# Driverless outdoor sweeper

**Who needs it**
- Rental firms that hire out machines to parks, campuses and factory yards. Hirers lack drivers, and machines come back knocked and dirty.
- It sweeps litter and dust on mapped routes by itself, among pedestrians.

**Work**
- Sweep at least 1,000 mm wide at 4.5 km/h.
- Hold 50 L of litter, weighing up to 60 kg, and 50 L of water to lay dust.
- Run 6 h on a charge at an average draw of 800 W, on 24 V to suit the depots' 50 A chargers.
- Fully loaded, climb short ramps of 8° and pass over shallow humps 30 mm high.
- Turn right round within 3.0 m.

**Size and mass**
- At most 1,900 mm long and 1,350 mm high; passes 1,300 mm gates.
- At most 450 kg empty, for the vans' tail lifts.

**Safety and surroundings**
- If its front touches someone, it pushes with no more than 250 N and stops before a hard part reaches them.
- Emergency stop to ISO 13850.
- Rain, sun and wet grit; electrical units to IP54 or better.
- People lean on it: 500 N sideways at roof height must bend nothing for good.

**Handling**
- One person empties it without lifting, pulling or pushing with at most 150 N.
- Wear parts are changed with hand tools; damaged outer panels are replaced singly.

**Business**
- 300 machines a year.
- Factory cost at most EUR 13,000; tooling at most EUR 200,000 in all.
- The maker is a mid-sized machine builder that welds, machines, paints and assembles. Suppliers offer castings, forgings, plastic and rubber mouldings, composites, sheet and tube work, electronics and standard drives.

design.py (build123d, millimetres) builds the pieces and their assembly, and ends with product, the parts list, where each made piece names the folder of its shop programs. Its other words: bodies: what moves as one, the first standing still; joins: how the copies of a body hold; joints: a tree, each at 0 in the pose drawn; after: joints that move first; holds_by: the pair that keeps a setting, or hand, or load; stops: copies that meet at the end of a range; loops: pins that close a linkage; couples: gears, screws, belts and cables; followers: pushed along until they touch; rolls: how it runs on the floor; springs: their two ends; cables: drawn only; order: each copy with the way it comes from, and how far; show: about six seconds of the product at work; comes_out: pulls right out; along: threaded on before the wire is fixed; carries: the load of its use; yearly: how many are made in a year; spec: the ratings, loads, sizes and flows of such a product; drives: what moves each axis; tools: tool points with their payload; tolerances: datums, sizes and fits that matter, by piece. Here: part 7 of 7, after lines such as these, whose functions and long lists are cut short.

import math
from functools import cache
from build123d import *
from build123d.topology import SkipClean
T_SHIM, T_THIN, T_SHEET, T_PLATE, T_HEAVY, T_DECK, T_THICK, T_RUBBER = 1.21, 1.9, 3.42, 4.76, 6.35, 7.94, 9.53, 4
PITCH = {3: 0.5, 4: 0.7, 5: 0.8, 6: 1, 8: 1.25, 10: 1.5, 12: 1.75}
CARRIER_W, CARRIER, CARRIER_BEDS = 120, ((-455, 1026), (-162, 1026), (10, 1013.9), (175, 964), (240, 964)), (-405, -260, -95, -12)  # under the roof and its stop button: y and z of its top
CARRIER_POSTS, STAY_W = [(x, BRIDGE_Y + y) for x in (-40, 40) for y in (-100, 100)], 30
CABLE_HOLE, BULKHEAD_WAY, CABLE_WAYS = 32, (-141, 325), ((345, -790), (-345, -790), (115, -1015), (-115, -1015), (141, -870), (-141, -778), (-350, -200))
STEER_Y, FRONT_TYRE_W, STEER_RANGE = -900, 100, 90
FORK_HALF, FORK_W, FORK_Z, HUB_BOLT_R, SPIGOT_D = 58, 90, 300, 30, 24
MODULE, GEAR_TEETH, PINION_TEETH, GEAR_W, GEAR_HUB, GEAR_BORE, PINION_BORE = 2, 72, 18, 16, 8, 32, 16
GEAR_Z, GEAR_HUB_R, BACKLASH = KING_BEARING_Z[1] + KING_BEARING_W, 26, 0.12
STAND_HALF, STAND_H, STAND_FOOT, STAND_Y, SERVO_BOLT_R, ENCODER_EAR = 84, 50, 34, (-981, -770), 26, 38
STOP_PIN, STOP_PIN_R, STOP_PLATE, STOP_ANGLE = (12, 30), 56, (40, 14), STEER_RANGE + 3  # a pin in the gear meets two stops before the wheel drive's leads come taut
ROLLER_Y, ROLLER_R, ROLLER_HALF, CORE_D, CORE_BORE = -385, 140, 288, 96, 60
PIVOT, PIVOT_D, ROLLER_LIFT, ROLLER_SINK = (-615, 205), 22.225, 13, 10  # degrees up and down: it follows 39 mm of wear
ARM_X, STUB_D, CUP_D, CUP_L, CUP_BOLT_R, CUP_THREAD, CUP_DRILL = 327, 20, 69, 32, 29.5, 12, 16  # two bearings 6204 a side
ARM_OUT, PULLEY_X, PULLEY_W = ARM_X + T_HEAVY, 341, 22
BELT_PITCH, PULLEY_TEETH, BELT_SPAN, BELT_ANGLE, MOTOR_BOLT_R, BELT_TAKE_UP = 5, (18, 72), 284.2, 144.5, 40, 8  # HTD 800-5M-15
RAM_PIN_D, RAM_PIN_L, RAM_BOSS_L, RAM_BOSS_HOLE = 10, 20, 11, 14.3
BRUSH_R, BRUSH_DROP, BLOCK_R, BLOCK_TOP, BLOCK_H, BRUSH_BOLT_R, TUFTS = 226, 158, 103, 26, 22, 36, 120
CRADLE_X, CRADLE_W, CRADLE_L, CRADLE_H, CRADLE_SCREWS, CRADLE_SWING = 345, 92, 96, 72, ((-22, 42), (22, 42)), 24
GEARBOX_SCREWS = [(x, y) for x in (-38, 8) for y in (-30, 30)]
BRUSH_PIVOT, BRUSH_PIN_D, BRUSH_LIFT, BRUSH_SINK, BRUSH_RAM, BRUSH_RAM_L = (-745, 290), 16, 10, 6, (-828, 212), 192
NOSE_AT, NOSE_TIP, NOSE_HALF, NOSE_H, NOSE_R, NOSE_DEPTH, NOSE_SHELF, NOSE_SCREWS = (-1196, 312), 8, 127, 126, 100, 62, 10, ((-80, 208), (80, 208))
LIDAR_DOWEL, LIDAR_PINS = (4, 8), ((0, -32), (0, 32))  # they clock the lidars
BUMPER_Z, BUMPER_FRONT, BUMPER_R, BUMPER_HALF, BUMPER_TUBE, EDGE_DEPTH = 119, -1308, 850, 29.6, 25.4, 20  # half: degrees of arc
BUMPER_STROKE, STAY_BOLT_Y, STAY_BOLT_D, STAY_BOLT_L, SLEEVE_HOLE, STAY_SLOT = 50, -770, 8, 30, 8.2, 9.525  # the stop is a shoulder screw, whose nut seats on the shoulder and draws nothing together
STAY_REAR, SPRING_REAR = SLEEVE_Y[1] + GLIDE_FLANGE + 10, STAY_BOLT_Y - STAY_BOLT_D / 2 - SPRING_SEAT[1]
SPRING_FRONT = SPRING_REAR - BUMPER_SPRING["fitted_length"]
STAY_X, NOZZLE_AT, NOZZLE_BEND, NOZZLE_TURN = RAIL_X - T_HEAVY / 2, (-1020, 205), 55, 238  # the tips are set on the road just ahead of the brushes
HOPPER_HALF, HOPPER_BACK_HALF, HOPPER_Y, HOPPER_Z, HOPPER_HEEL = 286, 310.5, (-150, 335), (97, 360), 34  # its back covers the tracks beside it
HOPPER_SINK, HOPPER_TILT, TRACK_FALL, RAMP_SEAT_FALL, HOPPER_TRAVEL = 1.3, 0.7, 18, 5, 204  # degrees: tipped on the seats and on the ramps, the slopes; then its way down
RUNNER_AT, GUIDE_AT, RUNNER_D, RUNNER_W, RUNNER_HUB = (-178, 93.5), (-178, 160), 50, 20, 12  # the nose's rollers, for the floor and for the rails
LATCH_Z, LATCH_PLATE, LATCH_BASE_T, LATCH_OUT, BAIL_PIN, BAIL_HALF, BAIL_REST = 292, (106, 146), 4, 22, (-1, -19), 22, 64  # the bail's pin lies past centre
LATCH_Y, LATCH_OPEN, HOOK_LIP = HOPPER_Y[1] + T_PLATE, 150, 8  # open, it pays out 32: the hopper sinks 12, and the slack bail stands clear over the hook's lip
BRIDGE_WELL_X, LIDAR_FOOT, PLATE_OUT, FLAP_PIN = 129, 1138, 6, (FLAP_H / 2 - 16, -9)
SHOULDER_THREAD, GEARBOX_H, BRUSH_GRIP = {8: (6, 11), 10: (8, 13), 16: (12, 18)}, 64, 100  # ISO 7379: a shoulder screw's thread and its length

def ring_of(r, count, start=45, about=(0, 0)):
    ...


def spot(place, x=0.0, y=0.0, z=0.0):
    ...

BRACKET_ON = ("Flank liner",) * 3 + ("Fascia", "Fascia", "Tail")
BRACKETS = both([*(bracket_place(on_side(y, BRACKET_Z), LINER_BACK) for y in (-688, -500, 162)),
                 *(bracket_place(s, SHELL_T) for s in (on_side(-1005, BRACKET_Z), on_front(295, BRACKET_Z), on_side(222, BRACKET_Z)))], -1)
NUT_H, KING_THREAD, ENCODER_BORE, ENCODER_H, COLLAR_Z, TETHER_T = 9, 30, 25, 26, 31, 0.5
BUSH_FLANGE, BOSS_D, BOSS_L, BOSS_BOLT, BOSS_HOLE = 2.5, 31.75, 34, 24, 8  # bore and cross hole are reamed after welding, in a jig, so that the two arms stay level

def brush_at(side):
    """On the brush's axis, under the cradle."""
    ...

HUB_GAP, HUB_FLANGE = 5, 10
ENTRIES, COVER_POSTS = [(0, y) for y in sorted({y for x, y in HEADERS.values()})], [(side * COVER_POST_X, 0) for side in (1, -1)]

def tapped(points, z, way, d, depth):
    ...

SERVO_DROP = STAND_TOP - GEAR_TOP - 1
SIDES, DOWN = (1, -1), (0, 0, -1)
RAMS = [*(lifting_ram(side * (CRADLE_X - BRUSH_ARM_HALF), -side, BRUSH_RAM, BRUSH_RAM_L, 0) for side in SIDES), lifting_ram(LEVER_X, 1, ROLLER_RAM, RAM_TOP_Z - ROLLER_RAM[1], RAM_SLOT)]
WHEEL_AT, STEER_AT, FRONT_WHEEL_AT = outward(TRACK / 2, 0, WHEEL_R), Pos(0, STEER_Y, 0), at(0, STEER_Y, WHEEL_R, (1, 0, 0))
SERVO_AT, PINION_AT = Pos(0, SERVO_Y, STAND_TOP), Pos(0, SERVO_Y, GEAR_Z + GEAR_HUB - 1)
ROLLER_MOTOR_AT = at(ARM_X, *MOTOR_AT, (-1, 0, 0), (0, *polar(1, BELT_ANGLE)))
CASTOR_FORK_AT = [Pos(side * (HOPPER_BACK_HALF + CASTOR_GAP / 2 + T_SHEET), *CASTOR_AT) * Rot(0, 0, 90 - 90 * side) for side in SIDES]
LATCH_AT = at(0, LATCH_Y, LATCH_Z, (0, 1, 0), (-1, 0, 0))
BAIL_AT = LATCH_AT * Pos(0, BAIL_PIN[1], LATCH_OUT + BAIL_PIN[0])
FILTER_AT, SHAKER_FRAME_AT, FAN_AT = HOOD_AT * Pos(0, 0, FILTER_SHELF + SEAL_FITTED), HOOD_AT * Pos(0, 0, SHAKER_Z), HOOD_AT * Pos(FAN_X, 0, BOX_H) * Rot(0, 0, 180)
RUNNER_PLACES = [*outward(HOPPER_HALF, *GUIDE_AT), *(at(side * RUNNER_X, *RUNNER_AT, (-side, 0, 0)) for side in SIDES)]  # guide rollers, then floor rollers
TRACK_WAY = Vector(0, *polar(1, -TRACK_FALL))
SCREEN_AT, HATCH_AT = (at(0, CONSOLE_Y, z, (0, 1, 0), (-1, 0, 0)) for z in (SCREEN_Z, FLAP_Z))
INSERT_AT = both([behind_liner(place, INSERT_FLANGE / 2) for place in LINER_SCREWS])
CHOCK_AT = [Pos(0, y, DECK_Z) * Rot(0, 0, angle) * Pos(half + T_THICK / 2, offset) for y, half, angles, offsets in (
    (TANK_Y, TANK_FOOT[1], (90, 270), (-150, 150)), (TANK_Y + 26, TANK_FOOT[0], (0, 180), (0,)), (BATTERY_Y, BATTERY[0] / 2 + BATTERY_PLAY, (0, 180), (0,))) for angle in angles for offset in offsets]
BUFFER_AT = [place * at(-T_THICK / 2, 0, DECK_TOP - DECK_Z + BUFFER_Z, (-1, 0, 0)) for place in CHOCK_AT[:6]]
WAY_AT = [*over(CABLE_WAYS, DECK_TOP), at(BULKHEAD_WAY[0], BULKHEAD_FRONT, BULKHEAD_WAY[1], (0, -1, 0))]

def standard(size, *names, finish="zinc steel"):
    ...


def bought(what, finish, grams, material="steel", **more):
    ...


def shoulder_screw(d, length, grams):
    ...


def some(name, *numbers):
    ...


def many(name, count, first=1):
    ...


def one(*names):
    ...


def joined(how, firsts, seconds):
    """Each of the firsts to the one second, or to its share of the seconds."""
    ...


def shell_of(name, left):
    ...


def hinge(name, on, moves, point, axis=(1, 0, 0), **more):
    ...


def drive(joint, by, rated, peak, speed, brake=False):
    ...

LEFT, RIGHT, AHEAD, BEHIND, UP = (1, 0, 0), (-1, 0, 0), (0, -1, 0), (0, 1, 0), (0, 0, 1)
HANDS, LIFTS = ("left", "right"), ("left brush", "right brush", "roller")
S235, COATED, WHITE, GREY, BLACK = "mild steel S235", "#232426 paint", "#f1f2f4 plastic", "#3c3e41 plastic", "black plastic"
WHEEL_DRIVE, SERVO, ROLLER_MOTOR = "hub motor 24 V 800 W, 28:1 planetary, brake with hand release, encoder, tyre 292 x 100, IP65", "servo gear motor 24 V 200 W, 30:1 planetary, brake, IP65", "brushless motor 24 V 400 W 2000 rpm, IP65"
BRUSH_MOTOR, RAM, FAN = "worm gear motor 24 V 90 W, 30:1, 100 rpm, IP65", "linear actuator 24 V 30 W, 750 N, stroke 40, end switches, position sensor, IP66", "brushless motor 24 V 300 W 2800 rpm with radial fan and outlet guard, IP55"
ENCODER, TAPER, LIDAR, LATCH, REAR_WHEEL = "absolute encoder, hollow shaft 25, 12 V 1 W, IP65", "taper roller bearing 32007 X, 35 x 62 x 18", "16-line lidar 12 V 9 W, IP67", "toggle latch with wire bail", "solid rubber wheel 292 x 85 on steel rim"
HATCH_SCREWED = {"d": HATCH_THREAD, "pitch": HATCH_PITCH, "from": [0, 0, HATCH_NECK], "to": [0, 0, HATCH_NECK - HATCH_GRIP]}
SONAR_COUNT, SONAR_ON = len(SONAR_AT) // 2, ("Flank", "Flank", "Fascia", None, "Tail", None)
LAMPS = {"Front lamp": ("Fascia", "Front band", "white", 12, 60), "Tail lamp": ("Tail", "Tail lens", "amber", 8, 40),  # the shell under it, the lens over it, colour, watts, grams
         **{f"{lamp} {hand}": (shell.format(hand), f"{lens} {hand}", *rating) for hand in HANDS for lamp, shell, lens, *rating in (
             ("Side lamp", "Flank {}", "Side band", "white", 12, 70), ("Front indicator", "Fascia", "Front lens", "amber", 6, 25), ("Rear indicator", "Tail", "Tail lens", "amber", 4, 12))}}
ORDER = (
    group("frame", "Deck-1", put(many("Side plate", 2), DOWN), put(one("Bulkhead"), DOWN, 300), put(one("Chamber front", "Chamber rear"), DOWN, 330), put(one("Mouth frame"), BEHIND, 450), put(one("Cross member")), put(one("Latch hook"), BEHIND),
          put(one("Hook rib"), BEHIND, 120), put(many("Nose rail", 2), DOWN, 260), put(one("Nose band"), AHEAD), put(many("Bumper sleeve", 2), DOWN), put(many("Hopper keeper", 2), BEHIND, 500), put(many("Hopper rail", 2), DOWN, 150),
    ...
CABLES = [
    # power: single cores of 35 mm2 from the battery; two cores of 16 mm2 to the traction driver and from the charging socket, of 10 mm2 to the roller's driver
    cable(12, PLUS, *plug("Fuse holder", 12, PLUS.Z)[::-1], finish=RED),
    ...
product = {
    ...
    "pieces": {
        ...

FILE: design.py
        **standard("ISO7380 M6x12", "Nose lidar screw", "Roof lidar screw", "Fan screw"), **standard("ISO7380 M6x16", "Shaft screw", "Roller motor screw", "Brush screw"), 
        **standard("ISO7380 M5x12", "Servo screw", "Brush motor screw"), **standard("ISO7380 M5x16", "Cup screw"),
        **standard("ISO7380 M4x12", "Pulley screw"), **standard("ISO7380 M4x8", "Unit screw", "Latch screw", "Cock screw"), **standard("ISO7380 M4x6", "Plate screw", finish="blackened steel"), **standard("ISO7380 M3x6", "Board screw"),
        **standard("ISO4762 M10x25", "Axle screw", finish="blackened steel"), **standard("ISO4762 M8x20", "Housing screw"), **standard("ISO4762 M8x25", "Nose screw", "Wheel drive screw"),
        **standard("ISO4762 M6x10", "Bridge screw"), **standard("ISO4762 M6x12", "Stand screw"), **standard("ISO4026 M4x5", "Encoder set screw"), **standard("ISO4762 M6x16", "Carrier screw"), **standard("ISO4762 M4x20", "Seat screw", finish="blackened steel"),
        **standard("ISO4762 M5x45", "Guard screw"), **standard("ISO7040 M6", "Boss nut", "Bumper nut", "Strip nut"), **standard("ISO7040 M8", "Nose nut"), **standard("ISO4032 M8", "Hopper wheel nut"), **standard("ISO4035 M12", "Brush pin nut"), **standard("CLINCH M6", "Fan nut", "Door nut"),
        **standard("ISO2338 6x12", "Steering dowel", finish="steel"), **standard("ISO2338 12x30", "Steering stop pin", finish="steel"), **standard("ISO2338 4x8", "Lidar dowel", finish="steel"), **standard("ROD M8x105", "Shaker stud"), **standard("DIN315 M8", "Wing nut"),
        **standard("ISO4035 M8", "Stud nut"), **standard("ISO7089 M8", "Stud washer"),
        **standard("INSERT M6x5", "Bridge insert", finish="brass"), **standard("INSERT M4x5", "Small insert", finish="brass"), **standard("STANDOFF M3x12", "Standoff"),
        **{f"{name} bearing {part}": bought(f"sealed ball bearing {size}", "steel", grams) for name, size, weights in (("Wheel", "6205-2RS, 25 x 52 x 15", (45, 85)), ("Roller", "6204-2RS, 20 x 47 x 14", (35, 70)))
           for part, grams in zip(("inner", "outer"), weights)},
        "Axle washer": bought("large washer ISO7093 M10, 30 x 2.5", "blackened steel", 12),
        "Shaft washer": bought("large or penny washer M6, 25 x 1.5, zinc steel", "zinc steel", 5),
        "Lidar washer": bought("large or penny washer M6, 25 x 1.5, stainless", "steel", 5, "stainless steel 304"), "Sponge washer": bought("EPDM sponge washer 8 x 25 x 6", "black rubber", 0.5, "foam"),
        "Liner insert": bought("flanged threaded insert for plastics M6, 7 x 6, flange 12", "brass", 2.5, "brass", threads=tapped([(0, 0)], 3, -1, 6, 6)),
        "Star knob": bought("star knob 32 with stud M6 x 20", BLACK, 14, "PA6", threads=[{"male": True, "d": 6, "pitch": PITCH[6], "from": [0, 0, 0], "to": [0, 0, -20]}]),
        "Guard washer": bought("large washer ISO7093 M5, 15 x 1.2", "zinc steel", 1.5), "Guard post": bought("aluminium spacer 5.3 x 12 x 36", "aluminium", 9, "aluminium"),
        "Pulley washer": bought("large or penny washer M4, 16 x 1.2, zinc steel", "zinc steel", 2),
        "Actuator pin": shoulder_screw(RAM_PIN_D, RAM_PIN_L, 27), "Hopper roller axle": shoulder_screw(RAM_PIN_D, RUNNER_HUB, 22), "Bumper bolt": shoulder_screw(STAY_BOLT_D, STAY_BOLT_L, 19),
        "Boss bolt": shoulder_screw(BOSS_HOLE, 30, 19), "Hopper wheel axle": shoulder_screw(10, 40, 38), "Brush pin": shoulder_screw(BRUSH_PIN_D, BRUSH_GRIP, 200),
        "Pulley key": bought("parallel key DIN6885 A 6 x 6 x 18, steel C45", "steel", 5), "Gear key": bought("parallel key DIN6885 A 10 x 8 x 20, steel C45", "steel", 11),
        "Kingpin nut": bought("slotted lock nut KMK 6 with its own locking insert, M30 x 1.5", "blackened steel", 60, threads=[{"male": False, "d": KING_THREAD, "pitch": 1.5, "from": [0, 0, 0], "to": [0, 0, NUT_H]}]),
        "Kingpin bearing cone": bought(TAPER, "steel", 140), "Kingpin bearing cup": bought(TAPER, "steel", 85),
        "Kingpin seal": bought("greased felt ring 65 x 74 x 4.2", "#8d9094 plastic", 2, "felt"),
        "Brush bush": bought("flanged composite bush 16 x 18 x 12, flange 24", "steel", 6),
        "Flap pin": bought("stainless pin 3 x 140", "steel", 8, "stainless steel 304"),
        **{name: bought("elastic polyurethane structural adhesive, cured bed", "#8d9094 plastic", grams, "rubber") for name, grams in (("Strap bond", 5), ("Hook bond", 8), ("Carrier bond", 11), ("Bracket bond", 3), ("Hanger bond", 9))},
        **{f"Bridge seal {hand}": bought("polyurethane sealant on a foam backing cord, cured bead", GREY, 20, "rubber") for hand in HANDS},
        "Panel washer": bought("EPDM washer 6.2 x 13 x 1.6", "black rubber", 0.2, "rubber EPDM"),
        "Cable bush": bought("slit rubber grommet for a 20 hole", "black rubber", 1.5, "rubber EPDM"), "Tray grommet": bought("rubber grommet for a 44 mm hole, 44 x 38, 2 mm panel", "black rubber", 4, "rubber EPDM"),
        "Cover grommet": bought("split rubber cable entry strip 104 x 14 for six 5 mm leads, 2 mm panel", "black rubber", 9, "rubber EPDM"), "Deck grommet": bought("rubber grommet for a 32 mm hole, 32 x 26, 8 mm panel", "black rubber", 5, "rubber EPDM"),
        "Bumper washer": bought("large washer 8.4 x 24 x 2", "zinc steel", 6), "Stay pin": bought("slotted spring pin 5 x 18", "steel", 2), "Bumper plug": bought("square tube plug 25.4", BLACK, 5, "HDPE"), "Stay glide": bought("ribbed acetal telescope glide with wiper, square tube 25.4 on 19", BLACK, 5, "acetal (POM)"),
        "Rear rim": bought(REAR_WHEEL, COATED, 3900), "Rear tyre": bought(REAR_WHEEL, "black rubber", 3700, "rubber"),
        "Hopper wheel": bought("rubber wheel 95 x 34, plain bore 10", "#1c1c1e plastic", 190, "PA6"), "Hopper roller": bought("nylon roller 50 x 20, hub 12, plain bore 10", "#e8e6dc plastic", 40, "PA6"),
        "Blanking plug": bought("ribbed rubber blanking plug for a 20 mm hole", "black rubber", 4, "rubber EPDM"),
        "Wheel drive stator": bought(WHEEL_DRIVE, COATED, 11500, threads=tapped(ring_of(HUB_BOLT_R, 4), FORK_HALF, -1, 8, 20) + tapped(ring_of(HUB_BOLT_R, 4), -FORK_HALF, 1, 8, 20)),
        "Wheel drive rim": bought(WHEEL_DRIVE, COATED, 6500), "Front tyre": bought(WHEEL_DRIVE, "black rubber", 4100, "rubber"),
        "Steering servo": bought(SERVO, "black paint", 3100, threads=tapped(ring_of(SERVO_BOLT_R, 4), 0, 1, 5, 12)),
        "Steering servo shaft": bought(SERVO, "steel", 150, threads=tapped([(0, 0)], -SERVO_DROP - GEAR_W - 1.5, 1, 6, 18)),
        "Steering encoder": bought(ENCODER, "aluminium", 160, "aluminium"), "Steering encoder rotor": bought(ENCODER, "steel", 80, threads=[{"male": False, "d": 4, "pitch": PITCH[4], "from": [17, 0, COLLAR_Z], "to": [ENCODER_BORE / 2, 0, COLLAR_Z]}]),
        "Roller motor": bought(ROLLER_MOTOR, "black paint", 5300, threads=tapped(ring_of(MOTOR_BOLT_R, 4), 0, 1, 6, 14)),
        "Roller motor shaft": bought(ROLLER_MOTOR, "steel", 160, threads=tapped([(0, 0)], ARM_X - PULLEY_X - PULLEY_W + 0.5, 1, 4, 14)),
        "Motor pulley": bought("timing pulley HTD 5M, 18 teeth, keyed bore 12", "zinc steel", 90), "Roller pulley": bought("timing pulley HTD 5M, 72 teeth, keyed bore 20", "aluminium", 580, "aluminium"),
        "Belt": bought("timing belt HTD 800-5M-15", "black rubber", 50, "rubber"),
        "Roller broom": bought("roller broom 280 x 576, nylon on a PP core", "#17171a plastic", 4200, "PA6"),
        "Side brush": bought("side brush 450, nylon on a PP block", "#1d1e20 plastic", 1500, "PA6"),
        "Brush motor": bought(BRUSH_MOTOR, COATED, 2900, threads=tapped(GEARBOX_SCREWS, 0, 1, 5, 12) + tapped(GEARBOX_SCREWS, GEARBOX_H, -1, 5, 12)),
        "Brush motor shaft": bought(BRUSH_MOTOR, "steel", 400, threads=tapped([(0, 0)], -T_SHEET - BLOCK_TOP - HUB_FLANGE + 0.5, 1, 6, 18)),
        "Lift actuator": bought(RAM, "black paint", 850, "aluminium"), "Lift actuator rod": bought(RAM, "steel", 150),
        "Fan": bought(FAN, "black paint", 5200), "Fan wheel": bought(FAN, "aluminium", 1300, "aluminium"),
        "Filter": bought("pleated panel filter 500 x 145 x 119, 2.5 m2", "#d9d4c3 plastic", 1400, "PP"),
        "Shaker": bought("vibration motor 24 V 30 W, IP65", "black paint", 900),
        "Pump": bought("diaphragm pump with strainer 24 V 25 W, barbs 8 in and 6 out, IP55", BLACK, 900, "PP"), "Water valve": bought("solenoid valve 24 V 6 W, IP65", BLACK, 220, "PA6"),
        "Nozzle": bought("swivel fan spray nozzle M8 with hose tail", "brass", 18, "brass", threads=[{"male": True, "d": 8, "pitch": PITCH[8], "from": [0, 0, 0], "to": [0, 0, -T_HEAVY]}]),
        "Tank inlet": bought("spin-weld hose tail 25", WHITE, 12, "HDPE"), "Tank outlet": bought("spin-weld hose tail 8 for a 12 mm hole", WHITE, 4, "HDPE"), "Filler": bought("filler neck 25 with vented cap", WHITE, 30, "ABS"),
        "Hand hole ring": bought("spin-weld threaded tank ring for a 110 mm hole", WHITE, 60, "HDPE", threads=[{"male": False, **HATCH_SCREWED}]),
        "Hand hole lid": bought("screw plug with gasket for the 110 mm tank ring", BLACK, 70, "PP", threads=[{"male": True, **HATCH_SCREWED}]),
        "Level switch": bought("side float switch with compression seal for a 22 mm hole, 24 V 0.5 A, IP67", BLACK, 25, "PP"), "Drain cock": bought("ball valve on a foot with two 8 mm hose tails, frost-proof", BLACK, 45, "PA6"),
        "Hose grommet": bought("rubber grommet for a 20 mm hole, 20 x 12, 6 mm panel", "black rubber", 3, "rubber EPDM"),
        "Battery": bought("LiFePO4 battery 24 V 200 Ah in a sealed IP67 case, with protection board, thermistor and fused charging port", "#27313f paint", 48000),
        "Traction driver": bought("servo driver 24 V 80 A, CAN, safe torque off, brake output, potted, IP66", "aluminium", 750, "aluminium"), "Steering driver": bought("servo driver 24 V 25 A, CAN, brake output, potted, IP66", "aluminium", 650, "aluminium"),
        "Roller driver": bought("brushless driver 24 V 45 A, CAN, potted, IP66", "aluminium", 650, "aluminium"), "Fan driver": bought("brushless driver 24 V 25 A, CAN, potted, IP66", "aluminium", 650, "aluminium"),
        "Brush driver": bought("five-channel DC driver 24 V 5 x 12 A, CAN, potted, IP66", "aluminium", 650, "aluminium"),
        "Contactor": bought("contactor 24 V 200 A with precharge and mirror contact, IP67", BLACK, 550, "PA6"), "Second contactor": bought("contactor 24 V 200 A with mirror contact, IP67", BLACK, 500, "PA6"),
        "Beeper": bought("warning beeper 24 V 3 W, IP67", BLACK, 110, "ABS"), "Fuse holder": bought("fuse holder with fuse 150 A and branch fuse 15 A, IP66", BLACK, 120, "PA6"),
        "Branch fuse box": bought("sealed fuse box with minus bar, fuses 80, 50, 30, 30 and 30 A, IP66", BLACK, 420, "PA6"),
        "Main switch": bought("rotary main switch 22 mm, 24 V 20 A, IP67", BLACK, 45, "PA6", threads=[{"male": True, "d": 22, "pitch": 1, "from": [0, 0, 0], "to": [0, 0, -16]}]),
        "Push button": bought("push button 22 mm, two contacts, 24 V 3 A, IP67", BLACK, 30, "PA6", threads=[{"male": True, "d": 22, "pitch": 1, "from": [0, 0, 0], "to": [0, 0, -16]}]),
        "Pendant socket": bought("keyed panel socket 22 mm, 8 poles, 24 V 3 A, IP67", BLACK, 25, "PA6", threads=[{"male": True, "d": 22, "pitch": 1, "from": [0, 0, 0], "to": [0, 0, -16]}]),
        "Hopper switch": bought("inductive proximity switch M12 x 1, 4 mm, 24 V 0.3 W, IP67", "brass", 25, "brass", threads=[{"male": True, "d": 12, "pitch": 1, "from": [0, 0, 40], "to": [0, 0, 0]}]),
        "Hopper switch nut": bought("hex lock nut M12x1, 17 across flats, 4 high", "brass", 4, "brass", threads=[{"male": False, "d": 12, "pitch": 1, "from": [0, 0, 0], "to": [0, 0, 4]}]),
        "Computer": bought("fanless navigation computer with inertial unit 12 V 45 W, IP66", "black paint", 2400, "aluminium"), "Safety relay": bought("two-channel safety controller with reset, muting and feedback inputs 24 V 3 W, IP66", "#e5c11c plastic", 240, "PA6"),
        "Converter": bought("DC converter 24 V to 12 V 10 A, IP67", "aluminium", 380, "aluminium"), "Router": bought("cellular router with Ethernet switch 12 V 6 W, IP66", "black paint", 280, "aluminium"),
        "Lidar": bought(LIDAR, "#1d3326 plastic", 700, "PC", threads=tapped([(0, 0)], 0, 1, 6, 9)), "Lidar cap": bought(LIDAR, "aluminium", 140, "aluminium"),
        "Sonar": bought("ultrasonic sensor 20 mm, 12 V 0.3 W, IP67", BLACK, 14, "ABS"), "Sonar bezel": bought("bezel ring 36 for a 20 mm ultrasonic sensor", WHITE, 2, "ABS"), "Long-range sonar": bought("long-range ultrasonic sensor 70 mm, 12 V 0.5 W, IP67", WHITE, 45, "ABS"),
        **{lamp: bought(f"flexible {colour} LED sheet 24 V {watts} W, IP67, cut to the {lamp.lower()}", WHITE, grams, "PET") for lamp, (shell, lens, colour, watts, grams) in LAMPS.items()},

        "Camera": bought("camera module 14 mm, 5 V 1 W, IP67", BLACK, 12, "ABS"), "Depth camera": bought("stereo depth camera 5 V 3 W, IP65", BLACK, 70, "ABS"),
        "Screen": bought("touch screen 7 inch, 12 V 5 W, IP65", "#dfe3e8 plastic", 480, "ABS"), "Charge socket": bought("charging socket 24 V 50 A with pilot contacts", "#a3231b plastic", 45, "PC"),
        "Stop button": bought("emergency stop button 22 mm, two contacts, IP65", "#d81f1f plastic", 60, "PA6", threads=[{"male": True, "d": 22, "pitch": 1, "from": [0, 0, 0], "to": [0, 0, -16]}]),
        "Switch nut": bought("hex lock nut M22x1, 26 across flats, 2.5 high", "brass", 4, "brass", threads=[{"male": False, "d": 22, "pitch": 1, "from": [0, 0, 0], "to": [0, 0, 2.5]}]),
        "Safety edge": bought("self-adhesive safety contact edge 25 x 20", "black rubber", 400, "rubber"),
        "Latch base": bought(LATCH, "blackened steel", 90), "Latch lever": bought(LATCH, "blackened steel", 90), "Latch grip": bought(LATCH, "#d81f1f plastic", 40, "PVC"), "Latch bail": bought(LATCH, "blackened steel", 110),
    },
    "bodies": {
        "frame": [],
        **{f"{hand} wheel": [f"Rear rim-{k + 1}", f"Rear tyre-{k + 1}", *many("Wheel bearing outer", 2, 2 * k + 1)] for k, hand in enumerate(HANDS)},
        "fork": [*one("Fork top", "Fork shim", "Lead tray", "Tray grommet", "Kingpin", "Kingpin seal", "Wheel drive stator", "Gear key", "Steering gear", "Steering stop pin", "Kingpin nut", "Steering encoder rotor", "Encoder set screw"), *many("Fork leg", 2), *many("Wheel drive screw", 8), *many("Kingpin bearing cone", 2)],
        "front wheel": one("Wheel drive rim", "Front tyre"),
        "pinion": one("Steering servo shaft", "Steering pinion", "Shaft washer", "Shaft screw"),
        "roller arms": [*one("Drive arm", "Guard back", "Idler arm", "Lift lever", "Pivot bar", "Roller motor", "Belt", "Belt guard"), *(copy for name in ("Guard post", "Guard washer", "Guard screw", "Slot cover", "Bearing cup") for copy in many(name, 2)),
                        *(copy for name in ("Arm boss", "Boss bolt", "Boss nut") for copy in many(name, 3)), *many("Cup screw", 8), *many("Roller bearing outer", 4), *many("Roller motor screw", 4), "Actuator boss-5", "Actuator pin-5"],
        "roller": [*one("Roller broom", "Pulley spacer", "Idler collar", "Roller pulley"), *many("Roller stub", 2), *many("Roller bearing inner", 4), "Pulley key-1", *some("Shaft washer", 2, 3), *some("Shaft screw", 2, 3)],
        "motor pulley": one("Roller motor shaft", "Motor pulley", "Pulley washer", "Pulley screw"),
        **{f"{hand} brush arm": [*many("Brush arm", 2, 2 * k + 1), *many("Brush bush", 2, 2 * k + 1), *(f"{name}-{k + 1}" for name in ("Brush pivot tube", "Brush cradle", "Brush motor")), *many("Cradle screw", 4, 4 * k + 1),
                                 *many("Brush motor screw", 4, 4 * k + 1), f"Actuator boss-{2 * k + 1}", f"Actuator pin-{2 * k + 1}"] for k, hand in enumerate(HANDS)},
        **{f"{hand} brush": [*(f"{name}-{k + 1}" for name in ("Brush motor shaft", "Brush hub", "Side brush")), f"Shaft washer-{k + 4}", f"Shaft screw-{k + 4}", *many("Brush screw", 3, 3 * k + 1)] for k, hand in enumerate(HANDS)},
        **{f"{lift} actuator": [f"Lift actuator-{k + 1}"] for k, lift in enumerate(LIFTS)},
        **{f"{lift} rod": [f"Lift actuator rod-{k + 1}"] for k, lift in enumerate(LIFTS)},
        "fan wheel": one("Fan wheel"),
        "bumper": [*one("Bumper bar", "Safety edge"), *(copy for name in ("Bumper stay", "Bumper plug", "Stay pin", "Spring seat") for copy in many(name, 2))],
        "hopper": [*one("Hopper tub", "Hopper lid", "Hopper handle", "Latch plate", "Latch base", "Blanking plug", "Type plate"), *(copy for name in ("Latch screw", "Skid screw", "Hopper roller axle") for copy in many(name, 4)),
                   *(copy for name in ("Hopper side", "Handle stay", "Hopper peg", "Hopper roller lug", "Hopper skid", "Skid backing", "Hopper wheel fork", "Hopper wheel pad", "Hopper wheel axle", "Hopper wheel nut") for copy in many(name, 2))],
        **{f"{hand} {name}": [f"Hopper {piece}-{k + first}"] for k, hand in enumerate(HANDS) for name, piece, first in (("hopper wheel", "wheel", 1), ("guide roller", "roller", 1), ("floor roller", "roller", 3))},
        "latch lever": one("Latch lever", "Latch grip"), "latch bail": one("Latch bail"), "charge flap": one("Charge flap"),
    },
    "joins": [
        # MIG fillet welds
        *joined("weld", [*many("Side plate", 2), *one("Bulkhead", "Cross member", "Mouth frame"), *many("Nose rail", 2), *many("Hoop", 2), *many("Actuator lug", 3), *many("Chock", len(CHOCK_AT))], one("Deck")),
        *joined("weld", [*many("Side plate", 2), *many("Nose rail", 2), *many("Bumper sleeve", 2), *many("Pivot lug", 2), *many("Tapped pivot lug", 2)], one("Bulkhead")),
        *joined("weld", one("Latch hook", "Hook rib"), one("Cross member")), ["Hook rib-1", "Latch hook-1", "weld"], *joined("weld", many("Gear guard", 2) + many("Steering stop", 2), one("Servo stand")), *joined("weld", many("Axle rib", 4), one("Deck")),
        *joined("weld", many("Actuator boss", 6), ["Brush arm-2", "Actuator lug-1", "Brush arm-3", "Actuator lug-2", "Lift lever-1", "Actuator lug-3"]), *joined("weld", many("Axle rib", 4), many("Stub axle", 2)),
        *(join for name in ("Chamber front", "Chamber rear", "Mouth frame") for join in joined("weld", many("Side plate", 2), one(name))),
        *(join for name, count in (("Hopper rail", 2), ("Hopper keeper", 2), ("Tapped post", 4), ("Stub axle", 2), ("Axle rib", 4)) for join in joined("weld", many(name, count), many("Side plate", 2))),
        *joined("weld", one("Hopper ramp left", "Hopper ramp right"), many("Side plate", 2)),
        *joined("weld", many("Nose rail", 2), one("Nose band")), *joined("weld", many("Bumper sleeve", 2), many("Nose rail", 2)), *joined("weld", many("Hoop", 2), one("Roof plate")),
        *joined("weld", many("Flank stay", 2), one("Hoop")), *joined("weld", many("Carrier post", len(CARRIER_POSTS)), one("Roof carrier")), ["Filter wall-1", "Filter hood-1", "weld"],
        *(join for name in ("Filter hood", "Filter wall") for join in joined("weld", one("Filter shelf", "Filter end", "Filter frame"), one(name))),
        *joined("weld", [*many("Fork leg", 2), *one("Kingpin", "Lead tray")], one("Fork top")), *joined("weld", many("Arm boss", 3), one("Drive arm", "Idler arm", "Lift lever")), ["Guard back-1", "Drive arm-1", "weld"],
        *joined("weld", many("Slot cover", 2), one("Drive arm", "Idler arm")), *joined("weld", many("Brush arm", 4), many("Brush pivot tube", 2)),
        *joined("weld", many("Bumper stay", 2), one("Bumper bar")), *joined("weld", one("Nose bracket", "Nose lid"), one("Nose cover")),
        *joined("weld", [*many("Hopper side", 2), *many("Hopper roller lug", 2), *one("Hopper lid", "Latch plate")], one("Hopper tub")), *joined("weld", [*many("Hopper side", 2), *many("Hopper peg", 2), "Hopper handle-1"], one("Hopper lid")),
        *(join for name in ("Hopper wheel pad", "Handle stay") for join in joined("weld", many(name, 2), many("Hopper side", 2))), *joined("weld", many("Hopper wheel fork", 2), many("Hopper wheel pad", 2)), *joined("weld", many("Shelf leg", 2), one("Shelf")),
        *(join for name in ("Hopper tub", "Hopper handle") for join in joined("weld", many("Handle stay", 2), one(name))),
        *joined("weld", [*one("Tank inlet", "Hand hole ring"), *many("Tank outlet", 3)], one("Water tank")),  # spin welds
        *joined("press", many("Pivot bush", 2), many("Side plate", 2)), *joined("press", many("Brush bush", 4), many("Brush pivot tube", 2)), *joined("press", many("Wheel bearing outer", 4), many("Rear rim", 2)),
        *joined("press", many("Kingpin bearing cup", 2), one("Steering housing")), *joined("press", many("Roller bearing inner", 4), many("Roller stub", 2)), ["Kingpin bearing cone-1", "Kingpin-1", "press"],
        *joined("press", many("Standoff", 4), one("Shelf")), *joined("press", many("Fan nut", 3), one("Filter hood")), *joined("press", many("Door nut", 2), one("Filter frame")),  # self-clinching
        *joined("press", many("Steering dowel", 4), one("Steering housing", "Servo stand")), ["Steering stop pin-1", "Steering gear-1", "press"], *joined("press", many("Lidar dowel", 2), one("Nose bracket")),
        *joined("press", many("Bridge insert", 4) + many("Small insert", 4, 3), one("Bridge")), *joined("press", many("Small insert", 2), one("Plate holder")),  # knurled, and melted in hot
        *joined("press", many("Liner insert", len(INSERT_AT)), one("Flank liner left", "Flank liner right")), ["Tray grommet-1", "Lead tray-1", "press"],
        *joined("press", many("Bumper plug", 2), one("Bumper bar")), *joined("press", many("Cable bush", 3), one("Roof plate", "Filter hood", "Nose bracket")),  # ribbed plugs and rubber grommets are pushed home by hand
        *joined("press", many("Stay glide", 4), many("Bumper sleeve", 2) * 2), *joined("press", many("Stay pin", 2), many("Bumper stay", 2)),
        *joined("press", [*many("Blanking plug", 2), *one("Hose grommet", "Level switch")], ["Hopper tub-1", "Side plate-2", "Side plate-1", "Water tank-1"]),
        *joined("press", many("Cover grommet", len(ENTRIES)), one("Board cover")), *joined("press", many("Deck grommet", len(CABLE_WAYS)), one("Deck")), [f"Deck grommet-{len(WAY_AT)}", "Bulkhead-1", "press"],
        # methacrylate between shells and liners, elastic polyurethane on brackets and under sensors, acrylic tape under lamps, lenses, seals and the contact edge
        *joined("glue", one("Roof", "Roof hatch", "Shoulder left", "Shoulder right"), one("Roof liner")),
        *(join for lamp, (shell, lens, *rating) in LAMPS.items() for join in joined("glue", one(shell, lens), one(lamp))),
        *(join for k, hand in enumerate(HANDS) for join in (
            [f"Flank liner {hand}-1", f"Flank {hand}-1", "glue"], [f"Arch lip {hand}-1", f"Flank liner {hand}-1", "glue"],
            [f"Sonar bezel-{k + 1}", "Fascia-1", "glue"], [f"Sonar-{k * SONAR_COUNT + 4}", f"Sonar bezel-{k + 1}", "glue"],
            [f"Shoulder pod {hand}-1", "Roof-1", "glue"], [f"Camera-{k + 1}", f"Shoulder pod {hand}-1", "glue"], [f"Sonar boss {hand}-1", "Tail-1", "glue"], [f"Sonar-{(k + 1) * SONAR_COUNT}", f"Sonar boss {hand}-1", "glue"],
            *([f"{name}-{j + 1 + k * len(hosts)}", shell_of(shell, not k), "glue"] for name, hosts in (("Bracket bond", BRACKET_ON), ("Sonar", SONAR_ON)) for j, shell in enumerate(hosts) if shell))),
        *joined("glue", [*one("Plate holder"), *many("Long-range sonar", 2), *many("Strap bond", 2)], one("Fascia")), *joined("glue", one("Rear brow", "Screen", "Charge box"), one("Tail")), *joined("glue", many("Hook bond", 2), one("Hood")),
        *joined("glue", many("Hanger bond", 2) * 2, ["Tail-1", "Tail-1", *many("Tail hanger", 2)]), *joined("glue", one("Side lamp left", "Side lamp right", "Bridge seal left", "Bridge seal right"), one("Roof")),
        *joined("glue", one("Camera pod", "Depth camera", "Charge socket", "Filler", "Safety edge"), one("Hood", "Camera pod", "Charge box", "Roof hatch", "Bumper bar")),
        *joined("glue", many("Strap bond", 2) + many("Hook bond", 2), many("Seam strap", 4)), *joined("glue", many("Bracket bond", len(BRACKETS)), many("Body bracket", len(BRACKETS))),
        *(join for name in ("Roof carrier", "Roof liner") for join in joined("glue", many("Carrier bond", len(CARRIER_BEDS)), one(name))),
        ["Camera-3", "Rear brow-1", "glue"], ["Flap pin-1", "Charge box-1", "glue"], *joined("glue", many("Foam pad", 2) + many("Tank pad", 2), one("Shelf", "Tank tie")),
        *joined("glue", many("Tank buffer", len(BUFFER_AT)), many("Chock", len(BUFFER_AT))), ["Filter pad-1", "Filter door-1", "glue"],
        *joined("glue", one("Type plate"), one("Hopper lid")), *joined("glue", one("Hopper seal", "Duct seal", "Mouth seal", "Door gasket", "Cover gasket"), one("Deck", "Filter shelf", "Mouth frame", "Filter door", "Shelf")),
        ["Kingpin seal-1", "Fork top-1", "glue"],
        # the cartridges lie on their seal and the shaker's frame on them, under its two springs
        *joined("rests", many("Filter", 2), one("Duct seal")), *(["Shaker frame-1", cartridge, "rests"] for cartridge in many("Filter", 2)),
    ],
    "joints": [
        *(hinge(f"{hand} wheel", "frame", f"{hand} wheel", place.position) for hand, place in zip(HANDS, WHEEL_AT)),
        hinge("steering", "frame", "fork", (0, STEER_Y, GEAR_Z), UP, range=[-STEER_RANGE, STEER_RANGE]),
        hinge("traction", "fork", "front wheel", FRONT_WHEEL_AT.position),
        hinge("steering pinion", "frame", "pinion", SERVO_AT.position, UP),
        hinge("roller lift", "frame", "roller arms", (0, *PIVOT), range=[-ROLLER_SINK, ROLLER_LIFT]),
        hinge("roller", "roller arms", "roller", (0, ROLLER_Y, ROLLER_R)),
        hinge("roller motor", "roller arms", "motor pulley", ROLLER_MOTOR_AT.position),
        *(hinge(f"{hand} brush lift", "frame", f"{hand} brush arm", (side * CRADLE_X, *BRUSH_PIVOT), RIGHT, range=[-BRUSH_SINK, BRUSH_LIFT]) for hand, side in zip(HANDS, SIDES)),
        *(hinge(f"{hand} brush", f"{hand} brush arm", f"{hand} brush", brush_at(side).position, Plane(brush_at(side)).z_dir) for hand, side in zip(HANDS, SIDES)),
        *(hinge(f"{lift} actuator swing", "frame", f"{lift} actuator", ram["eye"][1].position, range=[-4, 4]) for lift, ram in zip(LIFTS, RAMS)),
        *({"name": f"{lift} actuator stroke", "type": "slide", "on": f"{lift} actuator", "moves": f"{lift} rod", "at": list(ram["eye"][0].position), "axis": list(Plane(ram["eye"][0]).z_dir), "range": ram["range"]} for lift, ram in zip(LIFTS, RAMS)),
        hinge("fan", "frame", "fan wheel", spot(FAN_AT, z=100), UP),
        {"name": "bumper", "type": "slide", "on": "frame", "moves": "bumper", "at": [0, STAY_BOLT_Y, BUMPER_Z], "axis": list(BEHIND), "range": [0, BUMPER_STROKE]},
        # the hopper tips about its guide rollers; they and the skids then run down parallel tracks, with a hand on its handle, until it stands on the floor
        {"name": "hopper", "type": "slide", "on": "frame", "moves": "left guide roller", "at": list(RUNNER_PLACES[0].position), "axis": list(TRACK_WAY), "range": [0, HOPPER_TRAVEL], "comes_out": True,
         "after": {"latch": LATCH_OPEN, "hopper tilt": HOPPER_TILT}, "holds_by": "hand"},
        hinge("hopper tilt", "left guide roller", "hopper", RUNNER_PLACES[0].position, RIGHT, range=[0, HOPPER_SINK], after={"latch": LATCH_OPEN}, holds_by=["Latch bail-1", "Latch hook-1"]),
        *(hinge(name, "hopper", name, place.position) for name, place in zip(("right guide roller", "left floor roller", "right floor roller"), RUNNER_PLACES[1:])),
        *(hinge(f"{hand} hopper wheel", "hopper", f"{hand} hopper wheel", place.position) for hand, place in zip(HANDS, CASTOR_FORK_AT)),
        hinge("latch", "hopper", "latch lever", spot(LATCH_AT, z=LATCH_OUT), range=[0, LATCH_OPEN], holds_by=["Latch bail-1", "Latch hook-1"]),
        hinge("latch bail", "latch lever", "latch bail", BAIL_AT.position, range=[-LATCH_OPEN - 5, 4]),
        hinge("charge flap", "frame", "charge flap", spot(HATCH_AT, 0, *FLAP_PIN), range=[0, 115], holds_by="hand"),
    ],
    "stops": [{"joint": "hopper", "at": 0, "between": ["Hopper roller-1", "Hopper rail-1"]}, {"joint": "hopper tilt", "at": 0, "between": ["Hopper peg-1", "Deck-1"]},
              {"joint": "hopper tilt", "at": HOPPER_SINK, "between": ["Hopper skid-1", "Hopper ramp left-1"]},
              *({"joint": "steering", "at": side * STOP_ANGLE, "between": ["Steering stop pin-1", f"Steering stop-{k + 1}"]} for k, side in enumerate(SIDES)),
              *({"joint": "bumper", "at": end, "between": ["Bumper stay-1", "Bumper bolt-1"]} for end in (0, BUMPER_STROKE)), {"joint": "charge flap", "at": 0, "between": ["Charge flap-1", "Charge box-1"]}],
    "springs": [{"copy": f"Bumper spring-{k + 1}", "from": ["bumper", [side * STAY_X, SPRING_FRONT, BUMPER_Z]], "to": ["frame", [side * STAY_X, SPRING_REAR, BUMPER_Z]]} for k, side in enumerate(SIDES)],
    "loops": [{"between": [f"{lift} rod", arm], "at": list(ram["eye"][0].position), "axis": list(LEFT)} for lift, arm, ram in zip(LIFTS, ("left brush arm", "right brush arm", "roller arms"), RAMS)],
    "couples": [{"follows": "steering pinion", "drive": "steering", "ratio": -GEAR_TEETH / PINION_TEETH, "between": ["Steering pinion-1", "Steering gear-1"]},
                {"follows": "roller motor", "drive": "roller", "between": ["Motor pulley-1", "Roller pulley-1"], "belt": "Belt-1"}],
    "followers": [{"joint": "latch bail", "between": ["Latch bail-1", "Latch base-1"], "toward": 1}],
    # the steering's dowel holes are reamed through both pieces at a trial fit, with a gauge between the gears' centres; the deck's are then opened to a slip fit
    "tolerances": {"together": [["Deck", "Steering housing"], ["Deck", "Servo stand"]],
                   "Nose bracket": {"features": [{"at": [*pin, -NOSE_SHELF - T_PLATE / 2], "position": 0.05} for pin in LIDAR_PINS]}},
    "rolls": {"along": list(AHEAD), "wheels": [["traction", "Front tyre-1"], ["left wheel", "Rear tyre-1"], ["right wheel", "Rear tyre-2"]], "driven_by": "traction"},
    "drives": [
        drive("traction", one("Wheel drive stator", "Wheel drive rim"), 70, 160, 545, True),  # 5 km/h
        drive("steering", one("Steering servo", "Steering servo shaft"), 60, 150, 60, True),
        drive("roller", one("Roller motor", "Roller motor shaft"), 7, 16, 3000),
        drive("roller lift", ["Lift actuator-3", "Lift actuator rod-3"], 56, 70, 7.6, True),  # the lifts have no brake: their screws lock themselves
        *(drive(f"{hand} brush", [f"Brush motor-{k + 1}", f"Brush motor shaft-{k + 1}"], 6, 14, 600) for k, hand in enumerate(HANDS)),
        *(drive(f"{hand} brush lift", [f"Lift actuator-{k + 1}", f"Lift actuator rod-{k + 1}"], 85, 105, 5, True) for k, hand in enumerate(HANDS)),
        drive("fan", one("Fan", "Fan wheel"), 1, 2, 16800),
    ],
    "tools": [{"on": "Hopper tub-1", "at": [0, sum(HOPPER_Y) / 2, HOPPER_Z[0]], "payload_kg": 60}],
    "carries": [{"on": ["Water tank-1"], "newtons": 590}, {"on": ["Hopper tub-1"], "newtons": 590}],
    # 24 V drive rail: battery, 150 A fuse, two contactors in series, branch fuse box, and from there a two-core lead to each driver: traction 80 A, roller 50 A, steering, fan and brushes 30 A each.
    #   CAN runs from the control board from driver to driver. The brush driver gives up to 12 A to each brush motor and actuator. The traction and steering drivers feed their motors' brakes and read their encoders.
    # 24 V service rail, 10 A: 15 A branch fuse, ahead of the contactors, out to the main switch behind the charging flap and back, then to the converter's terminals, which have their own minus lead, and on to the safety relay
    #   and the control board, which reads the sonars and the tank's level switch and switches pump, valve, shaker, beeper, white band, tail lamp, and left and right indicators. Each output's header has a fuse of its own,
    #   0.5 to 2.5 A, on tracks that bear 3 A. With the main switch off, relay and contactors drop.
    # 12 V rail, 7 A: converter, 10 A, to the computer, which feeds router, lidars, cameras and screen through their leads.
    # Stop circuit: the roof button, the bumper's edge, the hopper's switch, the charging socket's pilot contacts and the computer's watchdog line open the safety relay. Both contactors drop, the traction driver's
    #   torque is cut and the brakes close; the computer stays on. The relay closes again only on the reset button behind the charging flap, and only if both contactors' mirror contacts have followed.
    #   A reset moves nothing. To back the machine off an obstacle, the service pendant (like the charger, no part of the machine) is plugged into the socket beside the button: its 3 m lead lets the operator
    #   stand at the side, and only while its hold-to-run switch is held is the edge muted and the machine creeps. The knob on the wheel drive lets its brake off for pushing.
    "cables": CABLES,
    "order": ORDER,
    "show": [
        {"move": {"roller lift": ROLLER_LIFT, "left brush lift": BRUSH_LIFT, "right brush lift": BRUSH_LIFT}, "seconds": 1},
        {"move": {"steering": 60}, "seconds": 0.8}, {"move": {"steering": -60}, "seconds": 1},
        {"move": {"steering": 0, "roller lift": 0, "left brush lift": 0, "right brush lift": 0}, "seconds": 1},
        {"move": {"traction": 360, "roller": -2160, "left brush": -900, "right brush": 900, "fan": 3600}, "seconds": 3, "steady": True},
    ],
    "spec": {"size": [1706, None, 1199], "grams": 395000, "volts": 24, "watts": 800, "ip": 54, "run_hours": 6},  # the body is open below: the IP number is that of each sealed unit and of the board's cover
}
